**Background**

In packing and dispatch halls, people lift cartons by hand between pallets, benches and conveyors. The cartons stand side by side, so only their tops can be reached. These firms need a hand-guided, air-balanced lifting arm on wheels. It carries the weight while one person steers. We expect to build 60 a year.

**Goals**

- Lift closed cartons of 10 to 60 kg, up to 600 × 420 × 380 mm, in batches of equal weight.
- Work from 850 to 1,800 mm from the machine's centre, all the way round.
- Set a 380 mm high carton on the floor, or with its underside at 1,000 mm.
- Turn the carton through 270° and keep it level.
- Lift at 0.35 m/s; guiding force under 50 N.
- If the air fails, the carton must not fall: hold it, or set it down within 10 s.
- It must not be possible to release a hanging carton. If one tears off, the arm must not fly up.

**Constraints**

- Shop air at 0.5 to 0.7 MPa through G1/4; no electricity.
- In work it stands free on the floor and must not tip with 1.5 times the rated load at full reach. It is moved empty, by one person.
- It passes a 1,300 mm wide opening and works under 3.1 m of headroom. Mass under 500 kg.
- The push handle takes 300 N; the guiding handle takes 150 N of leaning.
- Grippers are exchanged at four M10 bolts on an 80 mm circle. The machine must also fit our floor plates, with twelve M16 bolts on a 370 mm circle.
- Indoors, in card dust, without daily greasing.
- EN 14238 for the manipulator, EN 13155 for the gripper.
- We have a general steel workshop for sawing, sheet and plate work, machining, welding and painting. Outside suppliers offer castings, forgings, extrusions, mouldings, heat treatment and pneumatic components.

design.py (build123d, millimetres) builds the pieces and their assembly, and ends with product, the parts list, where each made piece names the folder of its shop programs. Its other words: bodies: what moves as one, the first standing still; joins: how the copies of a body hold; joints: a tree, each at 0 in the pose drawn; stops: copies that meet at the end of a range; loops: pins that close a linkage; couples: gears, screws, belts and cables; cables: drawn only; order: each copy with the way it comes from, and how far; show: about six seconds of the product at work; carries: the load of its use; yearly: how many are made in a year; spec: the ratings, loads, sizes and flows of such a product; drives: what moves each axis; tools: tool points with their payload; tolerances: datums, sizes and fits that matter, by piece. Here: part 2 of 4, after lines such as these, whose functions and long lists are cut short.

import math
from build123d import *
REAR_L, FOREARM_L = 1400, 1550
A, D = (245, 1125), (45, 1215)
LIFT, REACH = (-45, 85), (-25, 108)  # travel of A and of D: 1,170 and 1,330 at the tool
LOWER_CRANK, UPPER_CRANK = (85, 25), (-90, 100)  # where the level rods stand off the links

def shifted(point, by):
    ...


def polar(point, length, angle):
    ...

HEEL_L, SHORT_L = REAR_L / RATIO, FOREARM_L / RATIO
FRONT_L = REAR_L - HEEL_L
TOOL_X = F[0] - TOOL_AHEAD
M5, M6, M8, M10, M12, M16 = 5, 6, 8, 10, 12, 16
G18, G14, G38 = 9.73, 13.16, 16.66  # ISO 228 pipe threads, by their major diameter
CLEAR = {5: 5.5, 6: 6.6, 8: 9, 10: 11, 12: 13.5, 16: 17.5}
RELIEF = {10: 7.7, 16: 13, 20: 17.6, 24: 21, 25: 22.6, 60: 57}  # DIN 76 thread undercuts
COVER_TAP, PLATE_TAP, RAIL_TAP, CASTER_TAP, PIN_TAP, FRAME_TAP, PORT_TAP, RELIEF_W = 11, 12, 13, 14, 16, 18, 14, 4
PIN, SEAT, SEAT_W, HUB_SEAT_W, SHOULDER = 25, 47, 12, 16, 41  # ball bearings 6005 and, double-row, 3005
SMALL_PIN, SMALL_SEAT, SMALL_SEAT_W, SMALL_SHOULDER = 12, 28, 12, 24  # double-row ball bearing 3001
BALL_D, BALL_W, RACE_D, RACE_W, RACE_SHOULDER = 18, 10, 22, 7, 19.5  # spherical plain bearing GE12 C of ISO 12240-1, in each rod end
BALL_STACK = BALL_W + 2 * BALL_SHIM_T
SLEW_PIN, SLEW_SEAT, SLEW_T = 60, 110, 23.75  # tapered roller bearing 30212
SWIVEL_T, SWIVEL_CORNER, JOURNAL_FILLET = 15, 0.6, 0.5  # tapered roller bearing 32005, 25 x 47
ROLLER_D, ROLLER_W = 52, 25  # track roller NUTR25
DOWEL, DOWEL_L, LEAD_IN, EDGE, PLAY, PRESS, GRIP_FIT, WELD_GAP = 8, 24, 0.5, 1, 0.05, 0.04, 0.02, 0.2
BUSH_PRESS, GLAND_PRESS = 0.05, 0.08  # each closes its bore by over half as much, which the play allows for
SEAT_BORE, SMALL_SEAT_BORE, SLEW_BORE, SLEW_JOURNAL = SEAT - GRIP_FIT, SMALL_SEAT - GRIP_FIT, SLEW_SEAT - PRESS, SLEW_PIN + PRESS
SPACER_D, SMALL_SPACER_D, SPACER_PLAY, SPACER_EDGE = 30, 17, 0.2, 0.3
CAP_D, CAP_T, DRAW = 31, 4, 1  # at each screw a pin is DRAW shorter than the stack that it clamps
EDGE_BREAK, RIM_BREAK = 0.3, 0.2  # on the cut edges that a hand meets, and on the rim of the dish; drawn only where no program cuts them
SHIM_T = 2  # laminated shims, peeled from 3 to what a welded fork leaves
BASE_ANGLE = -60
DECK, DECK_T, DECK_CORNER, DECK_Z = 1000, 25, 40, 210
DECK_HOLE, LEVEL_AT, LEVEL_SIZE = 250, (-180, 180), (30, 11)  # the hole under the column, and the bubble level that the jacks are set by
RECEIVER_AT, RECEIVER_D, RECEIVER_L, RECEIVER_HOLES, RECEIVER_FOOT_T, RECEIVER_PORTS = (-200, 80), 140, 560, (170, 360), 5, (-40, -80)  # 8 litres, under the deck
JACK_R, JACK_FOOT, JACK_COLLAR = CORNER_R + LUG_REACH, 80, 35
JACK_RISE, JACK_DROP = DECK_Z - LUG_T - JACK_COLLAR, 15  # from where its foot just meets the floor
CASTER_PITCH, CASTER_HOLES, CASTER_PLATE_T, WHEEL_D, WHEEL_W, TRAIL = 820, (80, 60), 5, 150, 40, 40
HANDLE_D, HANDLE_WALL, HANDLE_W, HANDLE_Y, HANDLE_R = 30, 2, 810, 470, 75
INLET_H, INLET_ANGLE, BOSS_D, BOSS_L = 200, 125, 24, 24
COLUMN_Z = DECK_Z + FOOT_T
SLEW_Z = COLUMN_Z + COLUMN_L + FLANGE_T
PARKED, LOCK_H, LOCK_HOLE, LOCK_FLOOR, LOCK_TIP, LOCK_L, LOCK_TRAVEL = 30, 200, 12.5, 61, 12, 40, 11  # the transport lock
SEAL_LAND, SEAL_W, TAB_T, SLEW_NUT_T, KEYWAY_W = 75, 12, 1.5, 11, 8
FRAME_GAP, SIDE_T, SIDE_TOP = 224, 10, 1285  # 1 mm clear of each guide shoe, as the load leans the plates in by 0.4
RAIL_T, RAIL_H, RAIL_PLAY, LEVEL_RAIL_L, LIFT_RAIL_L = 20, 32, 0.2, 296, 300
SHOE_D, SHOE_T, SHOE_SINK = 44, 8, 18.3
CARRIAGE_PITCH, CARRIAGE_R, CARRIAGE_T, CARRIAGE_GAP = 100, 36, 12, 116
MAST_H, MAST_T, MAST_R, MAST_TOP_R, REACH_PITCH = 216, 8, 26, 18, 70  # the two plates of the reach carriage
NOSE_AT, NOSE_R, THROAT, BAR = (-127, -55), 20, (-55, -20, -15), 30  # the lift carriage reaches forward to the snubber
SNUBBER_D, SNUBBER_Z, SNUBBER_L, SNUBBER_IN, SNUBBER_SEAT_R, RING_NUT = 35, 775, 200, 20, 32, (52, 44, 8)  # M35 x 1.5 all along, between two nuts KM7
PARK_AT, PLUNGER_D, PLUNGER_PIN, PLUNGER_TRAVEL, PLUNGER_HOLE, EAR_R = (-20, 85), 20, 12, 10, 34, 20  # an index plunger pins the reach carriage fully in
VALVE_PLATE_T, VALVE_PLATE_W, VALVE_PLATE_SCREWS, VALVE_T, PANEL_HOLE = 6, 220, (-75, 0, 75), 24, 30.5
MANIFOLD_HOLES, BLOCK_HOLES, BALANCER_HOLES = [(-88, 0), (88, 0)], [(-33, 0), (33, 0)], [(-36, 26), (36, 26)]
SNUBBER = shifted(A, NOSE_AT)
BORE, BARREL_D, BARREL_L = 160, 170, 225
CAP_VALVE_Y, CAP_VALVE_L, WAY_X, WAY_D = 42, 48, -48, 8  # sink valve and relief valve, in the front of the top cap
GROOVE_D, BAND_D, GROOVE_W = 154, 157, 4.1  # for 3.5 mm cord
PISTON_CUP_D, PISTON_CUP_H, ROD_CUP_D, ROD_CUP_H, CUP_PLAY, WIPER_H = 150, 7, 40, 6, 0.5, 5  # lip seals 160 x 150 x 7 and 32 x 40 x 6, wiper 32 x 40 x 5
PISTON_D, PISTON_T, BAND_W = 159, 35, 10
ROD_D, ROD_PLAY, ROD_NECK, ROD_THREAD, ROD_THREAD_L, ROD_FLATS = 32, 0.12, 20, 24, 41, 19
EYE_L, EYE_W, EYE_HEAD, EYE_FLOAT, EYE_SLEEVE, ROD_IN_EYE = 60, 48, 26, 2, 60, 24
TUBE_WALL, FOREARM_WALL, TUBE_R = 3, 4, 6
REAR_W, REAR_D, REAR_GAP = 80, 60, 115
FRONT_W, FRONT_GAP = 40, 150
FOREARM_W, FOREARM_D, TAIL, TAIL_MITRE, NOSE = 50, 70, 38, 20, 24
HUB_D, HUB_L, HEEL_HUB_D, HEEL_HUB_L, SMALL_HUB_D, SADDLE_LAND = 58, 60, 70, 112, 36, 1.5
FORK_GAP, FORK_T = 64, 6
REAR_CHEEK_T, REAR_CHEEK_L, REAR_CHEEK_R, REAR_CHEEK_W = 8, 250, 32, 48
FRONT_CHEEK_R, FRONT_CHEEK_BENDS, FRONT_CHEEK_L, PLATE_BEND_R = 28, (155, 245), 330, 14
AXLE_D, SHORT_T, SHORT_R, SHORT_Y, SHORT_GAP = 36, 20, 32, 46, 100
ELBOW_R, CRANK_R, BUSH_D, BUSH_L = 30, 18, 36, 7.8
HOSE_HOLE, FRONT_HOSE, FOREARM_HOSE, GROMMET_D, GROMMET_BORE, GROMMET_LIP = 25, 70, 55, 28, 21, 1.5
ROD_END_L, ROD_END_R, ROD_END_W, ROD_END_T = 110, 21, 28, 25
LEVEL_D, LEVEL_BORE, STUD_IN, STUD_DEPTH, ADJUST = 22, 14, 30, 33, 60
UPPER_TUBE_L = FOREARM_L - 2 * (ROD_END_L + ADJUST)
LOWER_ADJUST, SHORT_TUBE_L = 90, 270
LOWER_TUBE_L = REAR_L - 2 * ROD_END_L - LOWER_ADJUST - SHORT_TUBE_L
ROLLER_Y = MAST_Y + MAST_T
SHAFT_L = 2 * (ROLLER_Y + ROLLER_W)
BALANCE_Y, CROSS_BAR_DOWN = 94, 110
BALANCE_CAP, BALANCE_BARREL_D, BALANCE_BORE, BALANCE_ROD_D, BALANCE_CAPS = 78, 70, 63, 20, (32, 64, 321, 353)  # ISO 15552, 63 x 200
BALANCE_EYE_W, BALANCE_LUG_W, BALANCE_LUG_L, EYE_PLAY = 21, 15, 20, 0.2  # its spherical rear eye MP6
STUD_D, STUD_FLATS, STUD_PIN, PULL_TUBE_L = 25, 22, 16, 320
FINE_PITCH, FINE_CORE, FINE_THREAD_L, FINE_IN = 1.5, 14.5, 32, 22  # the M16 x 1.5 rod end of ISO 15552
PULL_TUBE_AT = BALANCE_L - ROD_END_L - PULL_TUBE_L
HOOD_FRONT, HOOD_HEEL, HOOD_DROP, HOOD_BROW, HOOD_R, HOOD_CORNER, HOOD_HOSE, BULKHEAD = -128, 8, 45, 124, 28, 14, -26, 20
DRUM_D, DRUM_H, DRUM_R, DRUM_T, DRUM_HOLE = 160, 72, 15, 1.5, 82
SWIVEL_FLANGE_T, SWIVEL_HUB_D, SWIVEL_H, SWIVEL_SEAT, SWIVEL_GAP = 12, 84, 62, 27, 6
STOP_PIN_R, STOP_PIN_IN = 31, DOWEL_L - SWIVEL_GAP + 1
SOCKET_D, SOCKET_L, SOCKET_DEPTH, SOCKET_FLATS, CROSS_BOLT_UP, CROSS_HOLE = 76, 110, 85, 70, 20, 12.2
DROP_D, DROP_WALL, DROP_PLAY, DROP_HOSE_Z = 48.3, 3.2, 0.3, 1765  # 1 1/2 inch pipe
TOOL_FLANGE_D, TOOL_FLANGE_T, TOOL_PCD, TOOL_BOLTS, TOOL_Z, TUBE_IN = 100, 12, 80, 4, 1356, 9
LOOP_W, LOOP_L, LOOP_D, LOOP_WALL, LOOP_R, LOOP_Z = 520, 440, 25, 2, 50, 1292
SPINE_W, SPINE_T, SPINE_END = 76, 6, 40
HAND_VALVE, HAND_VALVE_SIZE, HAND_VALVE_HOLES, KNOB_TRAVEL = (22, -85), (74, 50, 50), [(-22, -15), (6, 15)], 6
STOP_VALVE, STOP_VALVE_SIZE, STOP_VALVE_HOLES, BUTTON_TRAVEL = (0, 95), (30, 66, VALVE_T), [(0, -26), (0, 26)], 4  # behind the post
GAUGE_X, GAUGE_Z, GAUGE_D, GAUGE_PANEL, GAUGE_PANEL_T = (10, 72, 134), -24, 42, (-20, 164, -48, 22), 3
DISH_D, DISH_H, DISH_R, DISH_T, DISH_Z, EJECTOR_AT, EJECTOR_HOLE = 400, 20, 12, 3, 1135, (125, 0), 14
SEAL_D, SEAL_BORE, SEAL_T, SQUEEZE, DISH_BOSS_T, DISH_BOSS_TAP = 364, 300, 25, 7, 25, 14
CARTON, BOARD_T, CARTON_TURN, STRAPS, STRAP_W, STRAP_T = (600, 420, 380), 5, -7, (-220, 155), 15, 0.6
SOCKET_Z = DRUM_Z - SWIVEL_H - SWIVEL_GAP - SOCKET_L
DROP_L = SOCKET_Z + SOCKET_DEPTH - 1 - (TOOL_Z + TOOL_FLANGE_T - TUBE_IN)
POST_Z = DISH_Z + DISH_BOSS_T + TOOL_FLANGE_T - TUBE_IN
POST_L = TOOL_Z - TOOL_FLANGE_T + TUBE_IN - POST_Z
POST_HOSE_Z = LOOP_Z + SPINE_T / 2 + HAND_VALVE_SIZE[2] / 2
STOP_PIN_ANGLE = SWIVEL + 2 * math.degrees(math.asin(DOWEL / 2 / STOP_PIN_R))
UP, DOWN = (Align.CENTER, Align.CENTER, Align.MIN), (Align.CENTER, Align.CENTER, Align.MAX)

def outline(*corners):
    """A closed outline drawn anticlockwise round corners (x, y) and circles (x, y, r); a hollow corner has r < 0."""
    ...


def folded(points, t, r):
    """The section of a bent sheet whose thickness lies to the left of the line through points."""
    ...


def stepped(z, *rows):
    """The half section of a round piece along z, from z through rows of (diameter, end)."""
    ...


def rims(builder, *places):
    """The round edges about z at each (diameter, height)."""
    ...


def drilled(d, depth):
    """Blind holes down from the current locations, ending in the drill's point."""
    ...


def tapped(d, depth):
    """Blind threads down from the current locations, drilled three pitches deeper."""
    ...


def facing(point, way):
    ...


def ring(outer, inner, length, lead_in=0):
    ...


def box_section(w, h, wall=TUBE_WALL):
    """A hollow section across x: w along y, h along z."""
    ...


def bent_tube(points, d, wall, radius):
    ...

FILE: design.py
def make_reach_plate():  # its two rollers keep it upright under a balance cylinder's foot
    with BuildPart() as part:
        extrude(outline((-REACH_PITCH, 0, MAST_R), (0, 0, MAST_R), (0, MAST_H, MAST_TOP_R)), MAST_T)
        with Locations((0, 0), (-REACH_PITCH, 0)):
            Hole(PIN / 2)
        with Locations((0, MAST_H)):
            Hole(SMALL_PIN / 2)
        with Locations(PARK_AT):
            Hole(CLEAR[M12] / 2)  # for the plunger
    return part.part


def make_roller_shaft():
    half = SHAFT_L / 2 - DRAW
    with BuildPart() as part:
        Cylinder(PIN / 2, 2 * half)
        chamfer(part.edges().filter_by(GeomType.CIRCLE), EDGE)
        with Locations(*(facing((0, 0, s * half), (0, 0, s)) for s in (-1, 1))):
            tapped(M8, PIN_TAP)
    return part.part


def make_guide_shoe():  # holds its roller on, and takes side thrust against the side plate
    with BuildPart() as part:
        Cylinder(SHOE_D / 2, SHOE_T, align=UP)
        with Locations((0, 0, SHOE_T)):
            CounterSinkHole(CLEAR[M8] / 2, SHOE_SINK / 2, counter_sink_angle=90)
    return part.part


def spacer(length):
    return ring(SPACER_D, PIN + SPACER_PLAY, length, SPACER_EDGE)


def make_spacer_80():
    return spacer(HEEL_HUB_L - 2 * HUB_SEAT_W)


def make_spacer_60():
    return spacer(EYE_SLEEVE)


def make_spacer_28():
    return spacer(HUB_L - 2 * HUB_SEAT_W)


def make_spacer_20():
    return spacer((SHORT_GAP - HUB_L) / 2)


def make_spacer_8():
    return spacer(MAST_T)


def make_spacer_2():
    return spacer((CARRIAGE_GAP - HEEL_HUB_L) / 2)


def make_elbow_sleeve():
    return ring(SPACER_D - 2 * PLAY, PIN + PLAY, (REAR_W - HUB_L) / 2, SPACER_EDGE)


def make_elbow_bush():
    return ring(BUSH_D + BUSH_PRESS, SPACER_D, BUSH_L, LEAD_IN)


def small_spacer(length):
    return ring(SMALL_SPACER_D, SMALL_PIN + SPACER_PLAY, length, SPACER_EDGE)


def make_small_spacer_36():
    return small_spacer(HUB_L - 2 * SMALL_SEAT_W)


def make_small_spacer_26():
    return small_spacer((FORK_GAP - BALL_STACK) / 2)


def make_small_spacer_24():
    return small_spacer((FORK_GAP - BALL_STACK) / 2 - SHIM_T)


def make_small_spacer_2():
    return small_spacer(2)


def link_pin(grip):
    """Its head lies below z = 0; a cap and a screw draw it tight."""
    with BuildPart() as part:
        revolve(stepped(-CAP_T, (CAP_D, 0), (PIN, grip - DRAW)), Axis.Z)
        chamfer(rims(part, (CAP_D, -CAP_T), (PIN, grip - DRAW)), EDGE)
        with Locations((0, 0, grip - DRAW)):
            tapped(M8, PIN_TAP)
    return part.part


def make_elbow_pin():
    return link_pin(REAR_W + 2 * REAR_CHEEK_T)


def make_front_pin():
    return link_pin(FORK_GAP + 2 * FORK_T)


def make_roller_pin():
    return link_pin(MAST_T + ROLLER_W)


def make_pin_cap():
    with BuildPart() as part:
        add(ring(CAP_D, CLEAR[M8], CAP_T))
        chamfer(rims(part, (CAP_D, CAP_T)), EDGE)
    return part.part


SMALL_HEAD_D, SMALL_HEAD_T, SMALL_HEAD_FLATS, SMALL_THREAD_L, SMALL_RELIEF_W = 20, 6, 17, 17, 2.5


def spanner_flats(across_flats, z, height):
    with Locations(*((s * across_flats, 0, z) for s in (-1, 1))):
        Box(across_flats, across_flats, height, align=UP, mode=Mode.SUBTRACT)


def threaded_end(z):
    """Rows for an M10 end with its relief, from a shoulder at z."""
    return (RELIEF[M10], z + SMALL_RELIEF_W), (M10, z + SMALL_THREAD_L)


def small_pin(grip):
    with BuildPart() as part:
        revolve(stepped(-SMALL_HEAD_T, (SMALL_HEAD_D, 0), (SMALL_PIN, grip - DRAW), *threaded_end(grip - DRAW)), Axis.Z)
        chamfer(rims(part, (SMALL_HEAD_D, -SMALL_HEAD_T), (M10, grip - DRAW + SMALL_THREAD_L)), EDGE)
        chamfer(rims(part, (SMALL_PIN, grip - DRAW)), LEAD_IN)
        spanner_flats(SMALL_HEAD_FLATS, -SMALL_HEAD_T, SMALL_HEAD_T)
    return part.part


def make_fork_pin():
    return small_pin(FORK_GAP + 2 * FORK_T)


def make_anchor_pin():
    return small_pin(CARRIAGE_GAP + 2 * CARRIAGE_T)


# ================================================================ links
def hub(outer, length, seat, width, shoulder):
    with BuildPart() as part:
        Cylinder(outer / 2, length)
        revolve(stepped(-length / 2, (seat, width - length / 2), (shoulder, length / 2 - width), (seat, length / 2)), Axis.Z, mode=Mode.SUBTRACT)
        chamfer(rims(part, *((d, s * length / 2) for d in (outer, seat) for s in (-1, 1))), LEAD_IN)
    return part.part


def make_hub():
    return hub(HUB_D, HUB_L, SEAT_BORE, HUB_SEAT_W, SHOULDER)


def make_heel_hub():
    return hub(HEEL_HUB_D, HEEL_HUB_L, SEAT_BORE, HUB_SEAT_W, SHOULDER)


def make_wrist_hub():
    return hub(SMALL_HUB_D, HUB_L, SMALL_SEAT_BORE, SMALL_SEAT_W, SMALL_SHOULDER)


def saddle_start(hub_d, depth):
    """Where a tube that is notched for a hub begins, from the hub's centre."""
    return round(math.sqrt((hub_d / 2) ** 2 - (depth / 2 - SADDLE_LAND) ** 2))


REAR_TUBE = (saddle_start(HEEL_HUB_D, REAR_D), REAR_L - REAR_GAP)
FRONT_TUBE = (saddle_start(HUB_D, FRONT_W), FRONT_L - FRONT_GAP)


def make_rear_tube():
    with BuildPart() as part:
        extrude(Pos(REAR_TUBE[0]) * box_section(REAR_D, REAR_W), REAR_TUBE[1] - REAR_TUBE[0])
        Hole(HEEL_HUB_D / 2)
        with Locations((HEEL_L, 0)):
            Hole((AXLE_D + WELD_GAP) / 2)
    return part.part


def make_front_tube():
    with BuildPart() as part:
        extrude(Pos(FRONT_TUBE[0]) * box_section(FRONT_W, FRONT_W), FRONT_TUBE[1] - FRONT_TUBE[0])
        Hole(HUB_D / 2)
        with Locations(facing((FRONT_HOSE, 0, 0), (0, 1, 0))):
            Cylinder(HOSE_HOLE / 2, FRONT_W, align=UP, mode=Mode.SUBTRACT)
    return part.part


def make_forearm_tube():
    slant = FOREARM_D * math.tan(math.radians(TAIL_MITRE))
    with BuildPart() as part:
        extrude(Pos(-TAIL - slant) * box_section(FOREARM_D, FOREARM_W, FOREARM_WALL), slant + TAIL + FOREARM_L + NOSE)
        split(bisect_by=Plane((-TAIL, 0, 0), z_dir=polar((0, 0), 1, -TAIL_MITRE)))
        with Locations((0, 0), (SHORT_L, 0)):
            Hole((HUB_D + WELD_GAP) / 2)
        with Locations((FOREARM_L, 0)):
            Hole((SMALL_HUB_D + WELD_GAP) / 2)
        with Locations(facing((SHORT_L + FOREARM_HOSE, 0, 0), (0, 1, 0))):
            Cylinder(HOSE_HOLE / 2, FOREARM_D, align=UP, mode=Mode.SUBTRACT)
    return part.part


def make_rear_cheek():
    foot = 10 - REAR_CHEEK_L
    with BuildPart() as part:
        extrude(outline((0, 0, REAR_CHEEK_R), (foot, REAR_CHEEK_W / 2 - 10, 10), (foot, 10 - REAR_CHEEK_W / 2, 10)), REAR_CHEEK_T)
        Hole(PIN / 2)
    return part.part


JOGGLE, FRONT_CHEEK_NECK = (FRONT_W - FORK_GAP) / 2, 25 - FRONT_CHEEK_BENDS[0]


def make_front_cheek():  # joggled from the tube's width out to the fork's
    with BuildPart() as part:
        profile = folded([(-FRONT_CHEEK_L, JOGGLE), (-FRONT_CHEEK_BENDS[1], JOGGLE), (-FRONT_CHEEK_BENDS[0], 0), (FRONT_CHEEK_NECK, 0)], FORK_T, PLATE_BEND_R)
        extrude(Plane.XZ * profile, FRONT_W / 2, both=True)
        extrude(outline((0, 0, FRONT_CHEEK_R), (FRONT_CHEEK_NECK, FRONT_W / 2), (FRONT_CHEEK_NECK, -FRONT_W / 2)), FORK_T)
        Hole(PIN / 2)
        with Locations((-CROSS_BAR_DOWN, 0)):
            Hole((STUD_D + WELD_GAP) / 2)
    return part.part


def make_link_axle():  # welded through the rear link, for the short links
    shoulder = SHORT_GAP / 2
    end = shoulder + SEAT_W - DRAW
    with BuildPart() as part:
        revolve(stepped(-end, (PIN, -shoulder), (SPACER_D, 1 - SHORT_Y), (AXLE_D, SHORT_Y - 1), (SPACER_D, shoulder), (PIN, end)), Axis.Z)
        chamfer(rims(part, (PIN, -end), (PIN, end)), EDGE)
        with Locations(*(facing((0, 0, s * end), (0, 0, s)) for s in (-1, 1))):
            tapped(M8, PIN_TAP)
    return part.part


SHORT_LIP = (SHORT_T - SEAT_W) / 2


def make_short_link():  # its seats open to opposite sides, so the two bearings hold it both ways
    with BuildPart() as part:
        with BuildSketch():
            with Locations((SHORT_L / 2, 0)):
                SlotCenterToCenter(SHORT_L, 2 * SHORT_R)
        extrude(amount=SHORT_T / 2, both=True)
        with Locations((0, 0, SHORT_T / 2), facing((SHORT_L, 0, -SHORT_T / 2), (0, 0, -1))):
            CounterBoreHole(SHOULDER / 2, SEAT_BORE / 2, SHORT_T - SHORT_LIP)
        chamfer([e for e in part.edges().filter_by(GeomType.CIRCLE) if abs(e.radius - SEAT_BORE / 2) < 1e-3 and abs(e.arc_center.Z) > SHORT_T / 2 - 1], LEAD_IN)
    return part.part


def make_elbow_plate():
    with BuildPart() as part:
        extrude(outline((0, 0, ELBOW_R), (*LOWER_CRANK, CRANK_R), (*UPPER_CRANK, CRANK_R)), FORK_T)
        Hole(BUSH_D / 2)
        with Locations(LOWER_CRANK, UPPER_CRANK):
            Hole(SMALL_PIN / 2)
    return part.part


ROD_END_BORE, ROD_END_SEAT = RACE_D - GRIP_FIT, (ROD_END_T + RACE_W) / 2
MOUTH_D, MOUTH_DEPTH = 28, 8  # takes the socket for a nut of the cross bar


def make_rod_end():
    with BuildPart() as part:
        extrude(outline((0, 0, ROD_END_R), (ROD_END_L, -ROD_END_W / 2), (ROD_END_L, ROD_END_W / 2)), ROD_END_T / 2, both=True)
        with Locations((0, 0, ROD_END_T / 2)):
            CounterBoreHole(RACE_SHOULDER / 2, ROD_END_BORE / 2, ROD_END_SEAT)
            Hole(MOUTH_D / 2, MOUTH_DEPTH)
        chamfer(rims(part, (MOUTH_D, ROD_END_T / 2), (ROD_END_BORE, ROD_END_T / 2 - MOUTH_DEPTH)), LEAD_IN)
        with Locations(facing((ROD_END_L, 0, 0), (1, 0, 0))):
            tapped(M16, STUD_DEPTH)
    return part.part


def level_tube(length):  # both ends have right-hand threads, so a rod is set by whole turns of its end
    with BuildPart() as part:
        Cylinder(LEVEL_D / 2, length, align=UP)
        revolve(stepped(0, (M16, STUD_DEPTH), (LEVEL_BORE, length - STUD_DEPTH), (M16, length)), Axis.Z, mode=Mode.SUBTRACT)
    return part.part


def make_upper_rod():
    return level_tube(UPPER_TUBE_L)


def make_lower_rod():
    return level_tube(LOWER_TUBE_L)


def make_anchor_rod():
    return level_tube(SHORT_TUBE_L)


def make_pull_rod():  # its lower end takes the cylinder's fine thread
    with BuildPart() as part:
        Cylinder(LEVEL_D / 2, PULL_TUBE_L, align=UP)
        revolve(stepped(0, (LEVEL_BORE, PULL_TUBE_L - STUD_DEPTH), (M16, PULL_TUBE_L)), Axis.Z, mode=Mode.SUBTRACT)
        with Locations(facing((0, 0, 0), (0, 0, -1))):
            drilled(FINE_CORE, FINE_THREAD_L)
            Cylinder(M16 / 2, FINE_IN + 2 * FINE_PITCH, align=DOWN, mode=Mode.SUBTRACT)
    return part.part


STUD_SHOULDER = BALANCE_Y - BALANCE_EYE_W / 2 - EYE_PLAY - ROLLER_Y
STUD_END = STUD_SHOULDER + BALANCE_EYE_W + 2 * EYE_PLAY
STUD_ROOT = DRAW - MAST_T


def make_cylinder_stud():  # z = 0 lies on the reach plate
    tail = STUD_ROOT - SMALL_THREAD_L
    with BuildPart() as part:
        revolve(stepped(tail, (M10, STUD_ROOT - SMALL_RELIEF_W), (RELIEF[M10], STUD_ROOT), (SMALL_PIN, 0), (STUD_D, STUD_SHOULDER), (STUD_PIN - PLAY, STUD_END), *threaded_end(STUD_END)), Axis.Z)
        chamfer(rims(part, (M10, tail), (M10, STUD_END + SMALL_THREAD_L)), EDGE)
        chamfer(rims(part, (SMALL_PIN, STUD_ROOT), (STUD_PIN - PLAY, STUD_END)), LEAD_IN)
        spanner_flats(STUD_FLATS, 0, STUD_SHOULDER)
    return part.part


CROSS_BAR_END = BALANCE_Y + BALL_STACK / 2 + 1


def make_cross_bar():
    with BuildPart() as part:
        revolve(stepped(0, (STUD_D, BALANCE_Y - ROD_END_T / 2 - 3), (SMALL_SPACER_D, BALANCE_Y - BALL_STACK / 2), (SMALL_PIN, CROSS_BAR_END), *threaded_end(CROSS_BAR_END)), Axis.Z)
        chamfer(rims(part, (M10, CROSS_BAR_END + SMALL_THREAD_L)), EDGE)
        chamfer(rims(part, (SMALL_PIN, CROSS_BAR_END)), LEAD_IN)
        mirror(about=Plane.XY)
    return part.part


# ================================================================ wrist and tool
def make_wrist_cheek():
    with BuildPart() as part:
        extrude(outline((HOOD_FRONT, -HOOD_DROP), (HOOD_HEEL, -HOOD_DROP), (0, 0, HOOD_R), (*UPPER_CRANK, HOOD_BROW - UPPER_CRANK[1]), (HOOD_FRONT + HOOD_CORNER, HOOD_BROW - HOOD_CORNER, HOOD_CORNER)), FORK_T)
        with Locations((0, 0), UPPER_CRANK):
            Hole(SMALL_PIN / 2)
    return part.part


def make_wrist_front():
    with BuildPart() as part:
        with Locations((0, -HOOD_DROP)):
            Box(FORK_GAP, HOOD_DROP + HOOD_BROW - HOOD_CORNER, FORK_T, align=(Align.CENTER, Align.MIN, Align.MIN))
        with Locations((0, HOOD_HOSE)):
            Hole((BULKHEAD + 0.5) / 2)
    return part.part


DRUM_SCREWS, SWIVEL_FLANGE_D = (30, 150, 270), DRUM_D - 2 * DRUM_T - 0.4


def make_swivel_housing():
    with BuildPart() as part:
        revolve(stepped(-SWIVEL_H, (SWIVEL_HUB_D, -SWIVEL_FLANGE_T), (SWIVEL_FLANGE_D, 0)), Axis.Z)
        revolve(stepped(-SWIVEL_H, (SEAT_BORE, SWIVEL_T - SWIVEL_H), (SHOULDER, -SWIVEL_SEAT), (SEAT_BORE, 0)), Axis.Z, mode=Mode.SUBTRACT)
        chamfer(rims(part, (SEAT_BORE, 0), (SEAT_BORE, -SWIVEL_H), (SWIVEL_FLANGE_D, 0), (SWIVEL_FLANGE_D, -SWIVEL_FLANGE_T), (SWIVEL_HUB_D, -SWIVEL_H)), LEAD_IN)
        with Locations(*(facing((*polar((0, 0), STOP_PIN_R, s * STOP_PIN_ANGLE), -SWIVEL_H), (0, 0, -1)) for s in (-1, 1))):
            drilled(DOWEL, STOP_PIN_IN + 1)
        with Locations(*(facing((*polar((0, 0), SWIVEL_FLANGE_D / 2, a), -SWIVEL_FLANGE_T / 2), polar((0, 0), 1, a)) for a in DRUM_SCREWS)):
            tapped(M5, COVER_TAP)
    return part.part


def make_swivel_drum():
    with BuildPart() as part:
        revolve(Plane.XZ * folded([(DRUM_HOLE / 2, 0), (DRUM_D / 2, 0), (DRUM_D / 2, DRUM_H)], DRUM_T, DRUM_R), Axis.Z)
        with Locations(*(facing((*polar((0, 0), DRUM_D / 2, a), DRUM_H - SWIVEL_FLANGE_T / 2), polar((0, 0), 1, a)) for a in DRUM_SCREWS)):
            Cylinder(CLEAR[M5] / 2, 4 * DRUM_T, mode=Mode.SUBTRACT)
    return part.part


JOURNAL_Z = SOCKET_L + SWIVEL_GAP
SWIVEL_NUT_Z = JOURNAL_Z + SWIVEL_H - SWIVEL_SEAT + SWIVEL_T
SWIVEL_TOP = SWIVEL_NUT_Z + 14


def make_swivel_spindle():
    with BuildPart() as part:
        revolve(stepped(0, (SOCKET_D, SOCKET_L), (SPACER_D, JOURNAL_Z), (PIN, SWIVEL_NUT_Z - 2), (RELIEF[PIN], SWIVEL_NUT_Z + 1), (PIN, SWIVEL_TOP)), Axis.Z)
        Cylinder((DROP_D + DROP_PLAY) / 2, SOCKET_DEPTH, align=UP, mode=Mode.SUBTRACT)
        chamfer(rims(part, (SOCKET_D, 0), (DROP_D + DROP_PLAY, 0), (PIN, SWIVEL_TOP)), EDGE)
        fillet(rims(part, (PIN, JOURNAL_Z)), JOURNAL_FILLET)
        with Locations(*((s * (SOCKET_FLATS + 10) / 2, 0, 0) for s in (-1, 1))):
            Box(10, SOCKET_D, 2 * CROSS_BOLT_UP, align=UP, mode=Mode.SUBTRACT)
        with Locations(facing((0, 0, CROSS_BOLT_UP), (1, 0, 0))):
            Hole(CROSS_HOLE / 2)
        with Locations((STOP_PIN_R, 0, SOCKET_L)):
            drilled(DOWEL, STOP_PIN_IN + 1)
    return part.part


DROP_Z = TOOL_Z + TOOL_FLANGE_T - TUBE_IN


def make_drop_tube():
    with BuildPart() as part:
        add(ring(DROP_D, DROP_D - 2 * DROP_WALL, DROP_L))
        with Locations(facing((0, 0, SOCKET_Z + CROSS_BOLT_UP - DROP_Z), (1, 0, 0))):
            Hole(CROSS_HOLE / 2)
        with Locations(facing((0, 0, DROP_HOSE_Z - DROP_Z), (-1, 0, 0))):
            Cylinder(HOSE_HOLE / 2, DROP_D, align=UP, mode=Mode.SUBTRACT)
    return part.part


def tool_flange(hole):
    with BuildPart() as part:
        add(ring(TOOL_FLANGE_D, DROP_D + DROP_PLAY, TOOL_FLANGE_T))
        with PolarLocations(TOOL_PCD / 2, TOOL_BOLTS, 45):
            Hole(hole / 2)
    return part.part


def make_tool_flange():
    return tool_flange(CLEAR[M10])


def make_tapped_flange():
    return tool_flange(M10)


def make_dish_boss():  # its threads are blind, so the dish under it stays airtight
    with BuildPart() as part:
        add(ring(TOOL_FLANGE_D, DROP_D + DROP_PLAY, DISH_BOSS_T))
        with Locations((0, 0, DISH_BOSS_T)), PolarLocations(TOOL_PCD / 2, TOOL_BOLTS, 45):
            tapped(M10, DISH_BOSS_TAP)
    return part.part


def make_tool_post():
    with BuildPart() as part:
        add(ring(DROP_D, DROP_D - 2 * DROP_WALL, POST_L))
        with Locations(facing((0, 0, POST_HOSE_Z - POST_Z), (0, -1, 0))):
            Cylinder(HOSE_HOLE / 2, DROP_D, align=UP, mode=Mode.SUBTRACT)
    return part.part


LOOP_PATH = [(0, -LOOP_L / 2, 0), (LOOP_W / 2, -LOOP_L / 2, 0), (LOOP_W / 2, LOOP_L / 2, 0), (0, LOOP_L / 2, 0)]


def make_loop_half():
    return bent_tube(LOOP_PATH, LOOP_D, LOOP_WALL, LOOP_R)


SPINE_SCREWS = [shifted(at, hole) for at, holes in ((HAND_VALVE, HAND_VALVE_HOLES), (STOP_VALVE, STOP_VALVE_HOLES)) for hole in holes]


def make_handle_spine():
    end, half, tip = (LOOP_L - LOOP_D) / 2, SPINE_W / 2, SPINE_END / 2
    with BuildPart() as part:
        extrude(outline((-tip, -end), (tip, -end), (half, HAND_VALVE[1] - 30), (half, half), (tip, end), (-tip, end), (-half, half), (-half, HAND_VALVE[1] - 30)), SPINE_T / 2, both=True)
        Hole((DROP_D + DROP_PLAY) / 2)
        with Locations(*SPINE_SCREWS):
            Hole(M5 / 2)
    return part.part


def make_gauge_panel():
    left, right, bottom, top = GAUGE_PANEL
    with BuildPart() as part:
        with BuildSketch():
            with Locations(((left + right) / 2, (bottom + top) / 2)):
                RectangleRounded(right - left, top - bottom, 8)
            with Locations(*((x, GAUGE_Z) for x in GAUGE_X)):
                Circle(G18 / 2 + 0.25, mode=Mode.SUBTRACT)
        extrude(amount=GAUGE_PANEL_T)
    return part.part


def make_suction_dish():  # drawn hollow side up
    with BuildPart() as part:
        revolve(Plane.XZ * folded([(0, 0), (DISH_D / 2, 0), (DISH_D / 2, DISH_H)], DISH_T, DISH_R), Axis.Z)
        chamfer(rims(part, (DISH_D, DISH_H), (DISH_D - 2 * DISH_T, DISH_H)), RIM_BREAK)
        with Locations(EJECTOR_AT):
            Hole(EJECTOR_HOLE / 2)
    return part.part


def make_foam_seal():
    return ring(SEAL_D, SEAL_BORE, SEAL_T)


# ================================================================ standard parts
ACROSS_FLATS = {5: 8, 8: 13, 10: 16, 12: 18, 16: 24, 20: 30, 24: 36, 30: 36}


def hexagon(af, height):
    with BuildPart() as part:
        with BuildSketch():
            RegularPolygon(af / 2, 6, major_radius=False)
        extrude(amount=height)
        crown = af * 0.062
        revolve(Plane.XZ * outline((0, 0), (af / 2, 0), (af * 0.58, crown), (af * 0.58, height - crown), (af / 2, height), (0, height)), Axis.Z, mode=Mode.INTERSECT)
    return part.part


def screw(kind, d, length):
    with BuildPart() as part:
        Cylinder(d / 2, length, align=DOWN)
        chamfer(rims(part, (d, -length)), 0.6)
        if kind == "ISO4017":
            add(hexagon(ACROSS_FLATS[d], {8: 5.3, 12: 7.5, 16: 10}[d]))
            return part.part
        if kind == "ISO4762":
            head, top = {5: 8.5, 8: 13, 10: 16, 12: 18}[d], d
            Cylinder(head / 2, top, align=UP)
            chamfer(rims(part, (head, top)), d / 12)
        elif kind == "ISO7380":
            head, top = {5: 9.5, 6: 10.5, 8: 14}[d], 0.55 * d
            revolve(Plane.XZ * outline((0, 0), (head / 2, 0), (head / 2, top / 6), (head * 0.38, top * 0.7), (head / 4, top), (0, top)), Axis.Z)
        else:
            top = 0
            Cone(d / 2, 1.12 * d, 0.62 * d, align=DOWN)
        with BuildSketch(Plane.XY.offset(top)):
            RegularPolygon(d * (0.4 if kind == "ISO4762" else 0.3), 6, major_radius=False)
        extrude(amount=-d * (0.55 if kind == "ISO4762" else 0.35), mode=Mode.SUBTRACT)
    return part.part


def nut(d, height, collar=0):
    with BuildPart() as part:
        add(hexagon(ACROSS_FLATS[d], height))
        if collar:
            Cylinder(ACROSS_FLATS[d] / 2 - 0.6, height + collar, align=UP)
        Hole(d / 2)
    return part.part


def plain_rod(d, length, end, align):
    with BuildPart() as part:
        Cylinder(d / 2, length, align=align)
        chamfer(part.edges().filter_by(GeomType.CIRCLE), end)
    return part.part


def o_ring(bore, cord):
    with BuildPart() as part:
        Torus((bore + cord) / 2, cord / 2)
    return part.part


def inner_ring(bore, outer, width):
    with BuildPart() as part:
        add(ring(bore + 0.32 * (outer - bore), bore, width))
        chamfer(rims(part, (bore, 0), (bore, width)), width / 24)
    return part.part


def outer_ring(bore, outer, width):
    with BuildPart() as part:
        add(ring(outer, bore + 0.32 * (outer - bore) + GRIP_FIT, width))
        chamfer(rims(part, (outer, 0), (outer, width)), width / 24)
    return part.part


def double_row(bore, outer, width):
    rib = bore + 0.6 * (outer - bore)
    with BuildPart() as inside:
        add(inner_ring(bore, outer, width))
        with Locations((0, 0, width / 4)):
            add(ring(rib, bore, width / 2))
    with BuildPart() as outside:
        add(outer_ring(bore, outer, width))
        with Locations((0, 0, width / 2)):
            Cylinder((rib + GRIP_FIT) / 2, width / 2 + GRIP_FIT, mode=Mode.SUBTRACT)
    return inside.part, outside.part


def make_joint_ball():
    with BuildPart() as part:
        Sphere(BALL_D / 2)
        Cylinder(BALL_D, BALL_W, mode=Mode.INTERSECT)
        Hole(SMALL_PIN / 2)
    return part.part


def make_joint_race():
    with BuildPart() as part:
        Cylinder(RACE_D / 2, RACE_W)
        chamfer(part.edges().filter_by(GeomType.CIRCLE), SPACER_EDGE)
        Sphere((BALL_D + GRIP_FIT) / 2, mode=Mode.SUBTRACT)
    return part.part


def make_slew_cone():  # with its rollers; its back face is z = 0
    with BuildPart() as part:
        revolve(Plane.XZ * outline((SLEW_PIN / 2, 0), (40, 0), (40, 2), (51, 4.75), (46.4, 22), (SLEW_PIN / 2, 22)), Axis.Z)
        chamfer(rims(part, (SLEW_PIN, 0)), 1.5)
    return part.part


def make_slew_cup():
    with BuildPart() as part:
        revolve(Plane.XZ * outline((51.05, 4.75), (SLEW_SEAT / 2, 4.75), (SLEW_SEAT / 2, SLEW_T), (46, SLEW_T)), Axis.Z)
        chamfer(rims(part, (SLEW_SEAT, SLEW_T)), 1.5)
    return part.part


def make_swivel_cone():  # with its rollers; its back face is z = 0
    with BuildPart() as part:
        revolve(Plane.XZ * outline((PIN / 2, 0), (17.5, 0), (17.5, 1.5), (21.4, 3.5), (18.7, 14), (16, SWIVEL_T), (PIN / 2, SWIVEL_T)), Axis.Z)
        chamfer(rims(part, (PIN, 0)), SWIVEL_CORNER)
    return part.part


def make_swivel_cup():
    with BuildPart() as part:
        revolve(Plane.XZ * outline((21.45, 3.5), (SEAT / 2, 3.5), (SEAT / 2, SWIVEL_T), (18.5, SWIVEL_T)), Axis.Z)
        chamfer(rims(part, (SEAT, SWIVEL_T)), LEAD_IN)
    return part.part


def slotted_nut(d, outer, face, height):
    with BuildPart() as part:
        add(ring(outer, d, height))
        chamfer(rims(part, (outer, 0)), (outer - face) / 2)
        with PolarLocations(outer / 2, 4):
            Box(outer / 12, outer / 10, height, align=UP, mode=Mode.SUBTRACT)
    return part.part


def make_tab_washer():
    with BuildPart() as part:
        add(ring(79, SLEW_PIN + 0.2, TAB_T))
        with Locations((SLEW_PIN / 2, 0)):
            Box(5, KEYWAY_W - 0.3, TAB_T, align=UP)
        with Locations((-38.5, 0, TAB_T)):  # the tab that is bent into the nut's slot
            Box(TAB_T, KEYWAY_W - 0.3, TAB_T + 8, align=DOWN)
    return part.part


def make_lip_seal():
    with BuildPart() as part:
        revolve(Plane.XZ * outline((SLEW_SEAT / 2 - 3, 0), (SLEW_SEAT / 2, 0), (SLEW_SEAT / 2, SEAL_W), (SEAL_LAND / 2 + 2, SEAL_W), (SEAL_LAND / 2 - 0.1, 4), (SEAL_LAND / 2 + 2, 3), (SEAL_LAND / 2 + 4, SEAL_W - 3), (SLEW_SEAT / 2 - 3, SEAL_W - 3)), Axis.Z)
    return part.part


def cup_seal(inner, outer, height):
    """A U-cup whose lips point up, drawn as wide as they stand when free."""
    a, b = inner / 2, outer / 2
    with BuildPart() as part:
        revolve(Plane.XZ * outline((a + 0.3, 0), (b - 0.3, 0), (b + 0.5, height), (b - 0.9, height), ((a + b) / 2, height / 2), (a + 0.9, height), (a - 0.5, height)), Axis.Z)
    return part.part


def make_wiper():
    rod, seat = (ROD_D - ROD_PLAY) / 2, ROD_CUP_D / 2
    with BuildPart() as part:
        revolve(Plane.XZ * outline((rod + 1, 0), (seat, 0), (seat, WIPER_H), (rod + 2, WIPER_H), (rod + 0.6, WIPER_H + 3), (rod - 0.1, WIPER_H + 3)), Axis.Z)
    return part.part


def make_guide_band():
    with BuildPart() as part:
        add(ring(BORE - 2 * PLAY, BAND_D, BAND_W - 0.3))
        with Locations((BAND_D / 2, 0)):
            Box(BAND_W, 3, BAND_W, align=UP, mode=Mode.SUBTRACT)
    return part.part


def make_roller_core():
    with BuildPart() as part:
        revolve(stepped(0, (42, 2), (36, ROLLER_W - 2), (42, ROLLER_W)), Axis.Z)
        Hole(PIN / 2)
    return part.part

def make_roller_ring():
    with BuildPart() as part:
        revolve(stepped(0.5, (ROLLER_D, ROLLER_W - 0.5)), Axis.Z)
        revolve(stepped(0, (42.4, 2.05), (36.05, ROLLER_W - 2.05), (42.4, ROLLER_W)), Axis.Z, mode=Mode.SUBTRACT)
        chamfer(rims(part, (ROLLER_D, 0.5), (ROLLER_D, ROLLER_W - 0.5)), 1)
    return part.part


CASTER_H = DECK_Z - DECK_T
CROWN_Z = CASTER_H - 15


def make_caster_plate():
    with BuildPart() as part:
        with BuildSketch(Plane.XY.offset(CASTER_H)):
            RectangleRounded(CASTER_HOLES[0] + 20, CASTER_HOLES[1] + 20, 8)
            with GridLocations(*CASTER_HOLES, 2, 2):
                Circle(CLEAR[8] / 2, mode=Mode.SUBTRACT)
        extrude(amount=-CASTER_PLATE_T)
        revolve(stepped(CROWN_Z - 12, (40, CROWN_Z - 8.1), (24, CROWN_Z), (70, CASTER_H - CASTER_PLATE_T)), Axis.Z)
    return part.part


def make_caster_fork():
    inside = WHEEL_W / 2 + 4
    with BuildPart() as part:
        revolve(stepped(CROWN_Z - 8, (74, CROWN_Z)), Axis.Z)
        for y in (inside + 4, -inside):
            extrude(Plane.XZ.offset(-y) * outline((-TRAIL, WHEEL_D / 2, 15), (24, CROWN_Z - 30), (24, CROWN_Z - 4), (-24, CROWN_Z - 4)), 4, dir=(0, -1, 0))
        Hole(24.1 / 2)
        with Locations(facing((-TRAIL, 0, WHEEL_D / 2), (0, 1, 0))):
            Cylinder(6, 2 * inside)
        for side in (-1, 1):
            with Locations(facing((-TRAIL, side * (inside + 4), WHEEL_D / 2), (0, side, 0))):
                add(hexagon(18, 7))
    return part.part


def make_caster_wheel():
    with BuildPart() as part:
        revolve(stepped(-WHEEL_W / 2 - 3.8, (36, -6), (96, 6), (36, WHEEL_W / 2 + 3.8)), Axis.Z)
        with Locations((0, 0, -WHEEL_W / 2)):
            add(ring(106, 96, WHEEL_W))
        Hole(12.1 / 2)
    return part.part


def make_caster_tyre():
    with BuildPart() as part:
        Cylinder(WHEEL_D / 2, WHEEL_W)
        fillet(part.edges().filter_by(GeomType.CIRCLE), 10)
        Hole(106 / 2)
    return part.part


THIN_NUT_T = 8
JACK_L = DECK_Z + THIN_NUT_T + JACK_DROP + 2


def make_jack():
    with BuildPart() as part:
        revolve(Plane.XZ * outline((0, 0), (JACK_FOOT / 2, 0), (JACK_FOOT / 2, 7), (26, 17), (12, 23), (0, 23)), Axis.Z)
        with Locations((0, 0, 23)):
            add(hexagon(17, JACK_COLLAR - 23))
        Cylinder(16 / 2, JACK_L, align=UP)
    return part.part


def make_lock_screw():
    with BuildPart() as part:
        revolve(stepped(0, (LOCK_TIP, LOCK_TIP), (M16, LOCK_L), (26, LOCK_L + 10), (50, LOCK_L + 24)), Axis.Z)
        chamfer(rims(part, (LOCK_TIP, 0)), EDGE)
        with Locations((0, 0, LOCK_L + 10)), PolarLocations(28, 6):
            Cylinder(8, 14, align=UP, mode=Mode.SUBTRACT)
    return part.part


def set_screw(d, length):
    with BuildPart() as part:
        add(plain_rod(d, length, 0.6, DOWN))
        with BuildSketch():
            RegularPolygon(d / 4, 6, major_radius=False)
        extrude(amount=-0.4 * d, mode=Mode.SUBTRACT)
    return part.part


PLUNGER_NOSE, PLUNGER_BACK = SIDE_T + RAIL_H - 2, 26


def make_plunger_body():  # z = 0 lies on the side plate
    with BuildPart() as part:
        Cylinder(PLUNGER_D / 2, PLUNGER_NOSE, align=DOWN)
        add(hexagon(22, PLUNGER_BACK))
        revolve(stepped(-PLUNGER_NOSE, (PLUNGER_PIN + PLAY, 0), (8.1, PLUNGER_BACK)), Axis.Z, mode=Mode.SUBTRACT)
    return part.part


def make_plunger_pin():  # drawn back, in its rest position
    tip = -PLUNGER_NOSE - 1.5
    with BuildPart() as part:
        revolve(stepped(tip, (PLUNGER_PIN, 0), (8, PLUNGER_BACK + PLUNGER_TRAVEL), (31, PLUNGER_BACK + PLUNGER_TRAVEL + 22)), Axis.Z)
        chamfer(rims(part, (PLUNGER_PIN, tip)), EDGE)
        fillet(rims(part, (31, PLUNGER_BACK + PLUNGER_TRAVEL + 22)), 6)
    return part.part


SNUBBER_TIP = SNUBBER[1] - BAR / 2 + SNUBBER_IN - SNUBBER_Z
SNUBBER_THREAD_L = 31


def make_snubber_body():
    with BuildPart() as part:
        add(plain_rod(SNUBBER_D, SNUBBER_L, EDGE, UP))
        revolve(stepped(8, (28, SNUBBER_L - 12), (16, SNUBBER_L)), Axis.Z, mode=Mode.SUBTRACT)
    return part.part


def make_snubber_rod():  # with its piston and its floating coupler
    piston, coupler = 13 - LIFT[0], SNUBBER_TIP - SNUBBER_THREAD_L
    with BuildPart() as part:
        revolve(stepped(piston, (28 - PLAY, piston + 16), (16 - PLAY, coupler - 18), (24, coupler), (M12, SNUBBER_TIP)), Axis.Z)
        spanner_flats(21, coupler - 10, 10)
    return part.part


RECEIVER_DROP, RECEIVER_BOSS = RECEIVER_FOOT_T + RECEIVER_D / 2, RECEIVER_D / 2 + 10


def make_receiver():  # z = 0 lies on the deck's underside; its ports look along x, and its drain cock down
    with BuildPart() as part:
        with Locations(facing((0, 0, -RECEIVER_DROP), (0, 1, 0))):
            Cylinder(RECEIVER_D / 2, RECEIVER_L)
        fillet(part.edges().filter_by(GeomType.CIRCLE), 45)
        with GridLocations(0, RECEIVER_HOLES[1], 1, 2):
            Box(RECEIVER_HOLES[0] + 30, 30, RECEIVER_FOOT_T, align=DOWN)
            Box(RECEIVER_D / 2, 30, 20, align=DOWN)
        with GridLocations(*RECEIVER_HOLES, 2, 2):
            Cylinder(CLEAR[M8] / 2, RECEIVER_FOOT_T, align=DOWN, mode=Mode.SUBTRACT)
        with Locations(*(facing((RECEIVER_BOSS, y, -RECEIVER_DROP), (1, 0, 0)) for y in RECEIVER_PORTS)):
            Cylinder(BOSS_D / 2, BOSS_L, align=DOWN)
            Cylinder(G14 / 2, PORT_TAP, align=DOWN, mode=Mode.SUBTRACT)
        with Locations((0, RECEIVER_HOLES[1] / 2, -RECEIVER_DROP - RECEIVER_D / 2 - 14)):
            add(hexagon(17, 16))
    return part.part


def make_bubble_level():
    with BuildPart() as part:
        Cylinder(LEVEL_SIZE[0] / 2, LEVEL_SIZE[1], align=UP)
        chamfer(rims(part, LEVEL_SIZE), EDGE)
        with Locations((0, 0, LEVEL_SIZE[1])):
            Cylinder(LEVEL_SIZE[0] / 2 - 4, 1, align=DOWN, mode=Mode.SUBTRACT)
    return part.part


def fitting(thread, body, length, bore=8):
    """A push-in fitting or the like, whose thread points to -z."""
    with BuildPart() as part:
        Cylinder(thread / 2, 9, align=DOWN)
        add(hexagon(body, 8))
        Cylinder(body / 2 - 1, length, align=UP)
        Hole(bore / 2)
    return part.part


def make_air_unit():  # its outlet points to -z, and y is up
    with BuildPart() as part:
        Cylinder(G14 / 2, 9, align=DOWN)
        revolve(stepped(0, (20, 12)), Axis.Z)
        for length, z in ((44, 12), (30, 56)):
            with Locations((0, 0, z)):
                Box(44, 40, length, align=UP)
        with Locations((0, 0, 86)):
            Cylinder(6, 22, align=UP)
        revolve(Plane.XY.offset(34) * outline((0, -95), (10, -95), (18, -82), (18, 0), (15, 20), (15, 58), (0, 58)), Axis((0, 0, 34), (0, 1, 0)))
        with Locations(facing((0, 20, 71), (0, 1, 0))):
            Cylinder(11, 22, align=UP)
        Hole(4)
    return part.part


PORT_H = 12


def valve_block(size, holes, ports):
    with BuildPart() as part:
        Box(*size, align=UP)
        fillet(part.edges().filter_by(Axis.Z), 3)
        with Locations(*holes):
            Hole(CLEAR[5] / 2)
        for x, y, tube in ports:
            with Locations((x, y, size[2])):
                add(ring(tube + 6, tube, PORT_H))
    return part.part


MANIFOLD_SIZE, BLOCK_SIZE = (192, 24, VALVE_T), (80, 30, VALVE_T)
MANIFOLD_PORTS = [(-72, 0, 10), (-48, 0, 6), (-24, 0, 6), (0, 0, 10), (20, 0, 6), (38, 0, 4), (56, 0, 6), (74, 0, 6)]
JUNCTION_PORTS = [(-74, 0, 4), (-60, 0, 4), (-34, 0, 4), (0, 0, 12), (22, 0, 6), (56, 0, 6), (74, 0, 6)]
ARM_LOCK_PORTS = [(-21, 0, 6), (-7, 0, 6), (7, 0, 4), (21, 0, 6)]
BLOCK_PORTS = [(-18, 0, 6), (0, 0, 6), (18, 0, 6)]
BALANCER_PORTS = [(-30, -20, 10), (28, -20, 16)]
REGULATOR_PORTS, REGULATOR_L, DOME_H = [(-11, 10, 6), (11, -10, 6)], 40, 50


def make_balance_valve():
    with BuildPart() as part:
        add(valve_block((90, 70, VALVE_T), BALANCER_HOLES, BALANCER_PORTS))
        with Locations((0, 10)):
            Cylinder(24, DOME_H, align=UP)
        with Locations((0, 10, DOME_H)):
            add(ring(12, 6, PORT_H))
    return part.part


def make_regulator():
    with BuildPart() as part:
        Box(42, 42, REGULATOR_L, align=UP)
        Cylinder(30 / 2, 13, align=DOWN)
        for x, y, tube in REGULATOR_PORTS:
            with Locations((x, y, REGULATOR_L)):
                add(ring(tube + 6, tube, PORT_H))
    return part.part


PLUG_VALVE_L = 22


def make_stop_throttle():  # its stem points to -z
    with BuildPart() as part:
        revolve(stepped(-PORT_H, (6, 0), (12, PLUG_VALVE_L)), Axis.Z)
        revolve(stepped(-PORT_H, (4, 8), (6, PLUG_VALVE_L)), Axis.Z, mode=Mode.SUBTRACT)
    return part.part


def make_pilot_throttle():  # the same, with a needle screw in its side
    with BuildPart() as part:
        add(make_stop_throttle())
        with Locations(facing((0, 5, 14), (0, 1, 0))):
            Cylinder(2.5, 5, align=UP)
    return part.part


def knob(d, length):
    with BuildPart() as part:
        Cylinder(d / 2, length, align=UP)
        fillet(rims(part, (d, length)), 3)
        with PolarLocations(d / 2 + 1, 10):
            Cylinder(2, length, align=UP, mode=Mode.SUBTRACT)
    return part.part


SAFETY_OUT, SAFETY_T, SAFETY_NIPPLE, SAFETY_PILOTS, FUSE_L = 22, 38, 28, (-19, -5), 40


def make_safety_valve():  # a banjo: it is set upright, and its bolt is then tightened; z = 0 lies on the cap, and y is up
    with BuildPart() as part:
        Cylinder(12, 6, align=UP)
        with Locations((0, -6, 6)):
            Box(40, 42, SAFETY_T - 6, align=UP)
        with Locations(facing((0, -27, SAFETY_OUT), (0, -1, 0))):
            Cylinder(13, 45, align=UP)
        with Locations(facing((SAFETY_NIPPLE, 0, SAFETY_OUT), (1, 0, 0))):
            Cylinder(11, 10, align=DOWN)
            Cylinder(G38 / 2, 11, align=DOWN, mode=Mode.SUBTRACT)
            Cylinder(5, SAFETY_NIPPLE, align=DOWN, mode=Mode.SUBTRACT)
        with Locations(*(facing((-20, y, SAFETY_OUT), (-1, 0, 0)) for y in SAFETY_PILOTS)):
            add(ring(10, 4, 6))
        Hole(G38 / 2 + PLAY)
    return part.part


def make_banjo_bolt():
    with BuildPart() as part:
        revolve(stepped(-11, (G38, SAFETY_T)), Axis.Z)
        with Locations((0, 0, SAFETY_T)):
            add(hexagon(22, 7))
        revolve(stepped(-11, (10, SAFETY_OUT + 6)), Axis.Z, mode=Mode.SUBTRACT)
        with Locations(facing((0, 0, SAFETY_OUT), (1, 0, 0))):
            Hole(4)
    return part.part


def make_sink_valve():  # its thread points to -z, and its pilot port to +z
    with BuildPart() as part:
        add(fitting(G14, 19, 10, 1.8))
        revolve(stepped(8, (22, CAP_VALVE_L - 8), (10, CAP_VALVE_L)), Axis.Z)
        with Locations((0, 0, CAP_VALVE_L)):
            Cylinder(2, 8, align=DOWN, mode=Mode.SUBTRACT)
        with Locations(facing((0, 0, 24), (0, 1, 0))):
            Hole(3)  # the whistle's mouths
    return part.part


def make_balance_foot():  # the eye is at the origin, and the cylinder stands along z
    with BuildPart() as part:
        extrude(Plane.XZ * outline((0, 0, 17), (28, BALANCE_LUG_L), (-28, BALANCE_LUG_L)), BALANCE_LUG_W / 2, both=True)
        with BuildSketch(Plane.XY.offset(BALANCE_LUG_L)):
            RectangleRounded(BALANCE_CAP, BALANCE_CAP, 10)
        extrude(amount=BALANCE_CAPS[1] - BALANCE_LUG_L)
        with Locations(facing((0, 0, 0), (0, 1, 0))):
            Cylinder(BALANCE_EYE_W / 2, BALANCE_EYE_W)
            Hole(STUD_PIN / 2)
        add(make_balance_barrel(), mode=Mode.SUBTRACT)
    return part.part


def make_balance_barrel():  # with its four tie rods and their sunk nuts
    with BuildPart() as part:
        with BuildSketch(Plane.XY.offset(BALANCE_CAPS[1])):
            Circle(BALANCE_BARREL_D / 2)
            Circle(BALANCE_BORE / 2, mode=Mode.SUBTRACT)
        extrude(amount=BALANCE_CAPS[2] - BALANCE_CAPS[1])
        with PolarLocations(BALANCE_BARREL_D / 2 + 3, 4, 45):
            add(revolve(stepped(BALANCE_CAPS[0], (13, BALANCE_CAPS[0] + 12), (8, BALANCE_CAPS[3] - 12), (13, BALANCE_CAPS[3])), Axis.Z, mode=Mode.PRIVATE))
    return part.part


def make_balance_head():
    with BuildPart() as part:
        with BuildSketch(Plane.XY.offset(BALANCE_CAPS[2])):
            RectangleRounded(BALANCE_CAP, BALANCE_CAP, 10)
        extrude(amount=BALANCE_CAPS[3] - BALANCE_CAPS[2])
        revolve(stepped(BALANCE_CAPS[3], (40, BALANCE_CAPS[3] + 8)), Axis.Z)
        with Locations((0, 0, BALANCE_CAPS[2])):
            Hole(BALANCE_ROD_D / 2 + PLAY)
        add(make_balance_barrel(), mode=Mode.SUBTRACT)
    return part.part


BALANCE_PISTON, BALANCE_COLLAR = BALANCE_CAPS[1] + 135, PULL_TUBE_AT + FINE_IN - FINE_THREAD_L


def make_balance_rod():
    with BuildPart() as part:
        revolve(stepped(BALANCE_PISTON, (BALANCE_BORE - 2 * PLAY, BALANCE_PISTON + 24), (BALANCE_ROD_D, BALANCE_COLLAR), (M16, PULL_TUBE_AT + FINE_IN)), Axis.Z)
    return part.part


def grommet(wall):  # z = 0 is the outside of the wall
    with BuildPart() as part:
        revolve(stepped(-wall - GROMMET_LIP, (GROMMET_D, -wall), (HOSE_HOLE, 0), (GROMMET_D, GROMMET_LIP)), Axis.Z)
        Hole(GROMMET_BORE / 2)
    return part.part


def make_pipe_grommet():  # as it sits in the +x wall of an upright pipe
    inside = DROP_D - 2 * DROP_WALL
    with BuildPart() as part:
        with Locations(facing((0, 0, 0), (1, 0, 0))):
            add(ring(GROMMET_D, GROMMET_BORE, DROP_D))
        add(Pos(Z=-DROP_D) * ring(DROP_D + 2 * GROMMET_LIP, inside - 2 * GROMMET_LIP, 2 * DROP_D), mode=Mode.INTERSECT)
        add(Pos(Z=-DROP_D) * ring(DROP_D, inside, 2 * DROP_D) - facing((0, 0, 0), (1, 0, 0)) * plain_rod(HOSE_HOLE, DROP_D, EDGE, UP), mode=Mode.SUBTRACT)
    return part.part


def make_bulkhead():
    with BuildPart() as part:
        Cylinder(BULKHEAD / 2, 22, align=DOWN)
        add(hexagon(24, 8))
        Hole(12 / 2)
    return part.part


HAND_VALVE_PORTS = [(-16, 38, 6), (0, 38, 4), (16, 38, 4), (-16, 14, 4), (0, 14, 4), (16, 14, 4)]


def make_hand_valve():
    length, width, height = HAND_VALVE_SIZE
    with BuildPart() as part:
        add(valve_block(HAND_VALVE_SIZE, HAND_VALVE_HOLES, []))
        with Locations(*((x, y, height) for x, y in HAND_VALVE_HOLES)):
            Cylinder(5, height - VALVE_T, align=DOWN, mode=Mode.SUBTRACT)
        with Locations(facing((-length / 2, 0, height / 2), (-1, 0, 0))):
            Cylinder(5, 12, align=DOWN, mode=Mode.SUBTRACT)
            with Locations((0, 0, -4)):
                Cylinder(7, 4 + KNOB_TRAVEL, align=DOWN, mode=Mode.SUBTRACT)
        with Locations(facing((-HAND_VALVE[0], width / 2, height / 2), (0, 1, 0))):
            add(ring(18, 12, PORT_H))
        for y, z, tube in HAND_VALVE_PORTS:
            with Locations(facing((length / 2, y, z), (1, 0, 0))):
                add(ring(tube + 6, tube, 6))
    return part.part


def make_valve_knob():
    with BuildPart() as part:
        revolve(stepped(-8, (13.9, -4), (9.9, KNOB_TRAVEL + 2)), Axis.Z)
        with Locations((0, 0, KNOB_TRAVEL + 2)):
            add(knob(34, 20))
    return part.part


def make_stop_valve():
    width, _, height = STOP_VALVE_SIZE
    with BuildPart() as part:
        add(valve_block(STOP_VALVE_SIZE, STOP_VALVE_HOLES, []))
        revolve(stepped(height - 8 - BUTTON_TRAVEL, (14, height - 4), (10, height)), Axis.Z, mode=Mode.SUBTRACT)
        with Locations(facing((width / 2, 0, height / 2), (1, 0, 0))):
            add(ring(10, 4, 6))
    return part.part


def make_stop_button():
    with BuildPart() as part:
        revolve(stepped(-8, (13.9, -4), (9.9, BUTTON_TRAVEL + 2), (40, BUTTON_TRAVEL + 14)), Axis.Z)
        fillet(rims(part, (40, BUTTON_TRAVEL + 14)), 8)
    return part.part


def make_gauge():
    with BuildPart() as part:
        revolve(stepped(-12, (G18, 0), (GAUGE_D, 22)), Axis.Z)
        fillet(rims(part, (GAUGE_D, 22)), 2)
        revolve(stepped(20, (GAUGE_D - 6, 22)), Axis.Z, mode=Mode.SUBTRACT)
        with Locations((0, 0, 20)):
            with PolarLocations(GAUGE_D / 2 - 6, 11, -45, 297):
                Box(4, 0.8, 0.4, align=DOWN, mode=Mode.SUBTRACT)
            Box(1.2, 22, 0.8, rotation=(0, 0, 30), align=UP)
    return part.part


def make_gauge_connector():
    with BuildPart() as part:
        add(hexagon(14, 11))
        Cylinder(5.5, 22, align=UP)
        revolve(stepped(0, (G18, 10), (4, 22)), Axis.Z, mode=Mode.SUBTRACT)
    return part.part


EJECTOR_H, EJECTOR_PORTS = 40, [(-22, 6), (-6, 4), (8, 4), (22, 4)]  # supply, gauge, blow-off, signal


def make_ejector():
    with BuildPart() as part:
        add(fitting(G14, 19, 10))
        with Locations((0, 0, 10)):
            Box(26, 60, EJECTOR_H - 10, align=UP)
        with Locations(facing((0, 30, 24), (0, 1, 0))):
            Cylinder(10, 35, align=UP)
        for y, tube in EJECTOR_PORTS:
            with Locations((0, y, EJECTOR_H)):
                add(ring(tube + 6, tube, 8))
    return part.part


def make_carton():
    with BuildPart() as part:
        Box(*CARTON, align=DOWN)
        with Locations((0, 0, -2 * BOARD_T)):  # top and bottom are two flaps thick
            Box(CARTON[0] - 2 * BOARD_T, CARTON[1] - 2 * BOARD_T, CARTON[2] - 4 * BOARD_T, align=DOWN, mode=Mode.SUBTRACT)
    return part.part


def make_strap():
    with BuildPart() as part:
        with BuildSketch(Plane.YZ):
            with Locations((0, -CARTON[2] / 2)):
                RectangleRounded(CARTON[1] + 2 * STRAP_T, CARTON[2] + 2 * STRAP_T, STRAP_T)
                Rectangle(*CARTON[1:], mode=Mode.SUBTRACT)
        extrude(amount=STRAP_W / 2, both=True)
    return part.part


# ================================================================ places
SIDES = (-1, 1)  # the near side, then the far one
FLIP = Rot(180, 0, 0)
BASE, SLEW, CYLINDER, TOOL = Rot(0, 0, BASE_ANGLE), Pos(0, 0, SLEW_Z), Pos(A[0], 0, 0), Pos(TOOL_X, 0, 0)


def flat(point, y=0, angle=0):
    """A plate in the plane of the arm: its x at that angle, its z toward -y."""
    return Pos(point[0], y, point[1]) * Rot(90, 0, 0) * Rot(0, 0, angle)


def across(point, y, side, angle=0):
    """A piece y out to that side of the arm, its z pointing outward."""
    return flat(point, side * y, angle) * Rot(90 + 90 * side, 0, 0)


def along(point, angle, distance=0, y=0):
    """A piece whose z runs from point at that angle."""
    return flat(polar(point, distance, angle), y, angle) * Rot(90, 0, 0) * Rot(0, 90, 0)


def upright(x, at=(0, 0)):
    """A piece on a wall across the head, at (y, z); its z points to the rear."""
    return Plane.YZ.offset(x).location * Pos(*at)


def high(z):
    return Pos(0, 0, z)


CORNERS = [BASE * Rot(0, 0, 45 + 90 * k) for k in range(4)]
CASTERS = [(BASE * place).position for place in GridLocations(CASTER_PITCH, CASTER_PITCH, 2, 2)]
WHEELS = [Pos(at) * flat((-TRAIL, WHEEL_D / 2)) for at in CASTERS]
HANDLE_FEET = [BASE * Pos(s * HANDLE_W / 2, HANDLE_Y, DECK_Z) for s in SIDES]
COLUMN = BASE * Rot(0, 0, INLET_ANGLE) * high(COLUMN_Z)
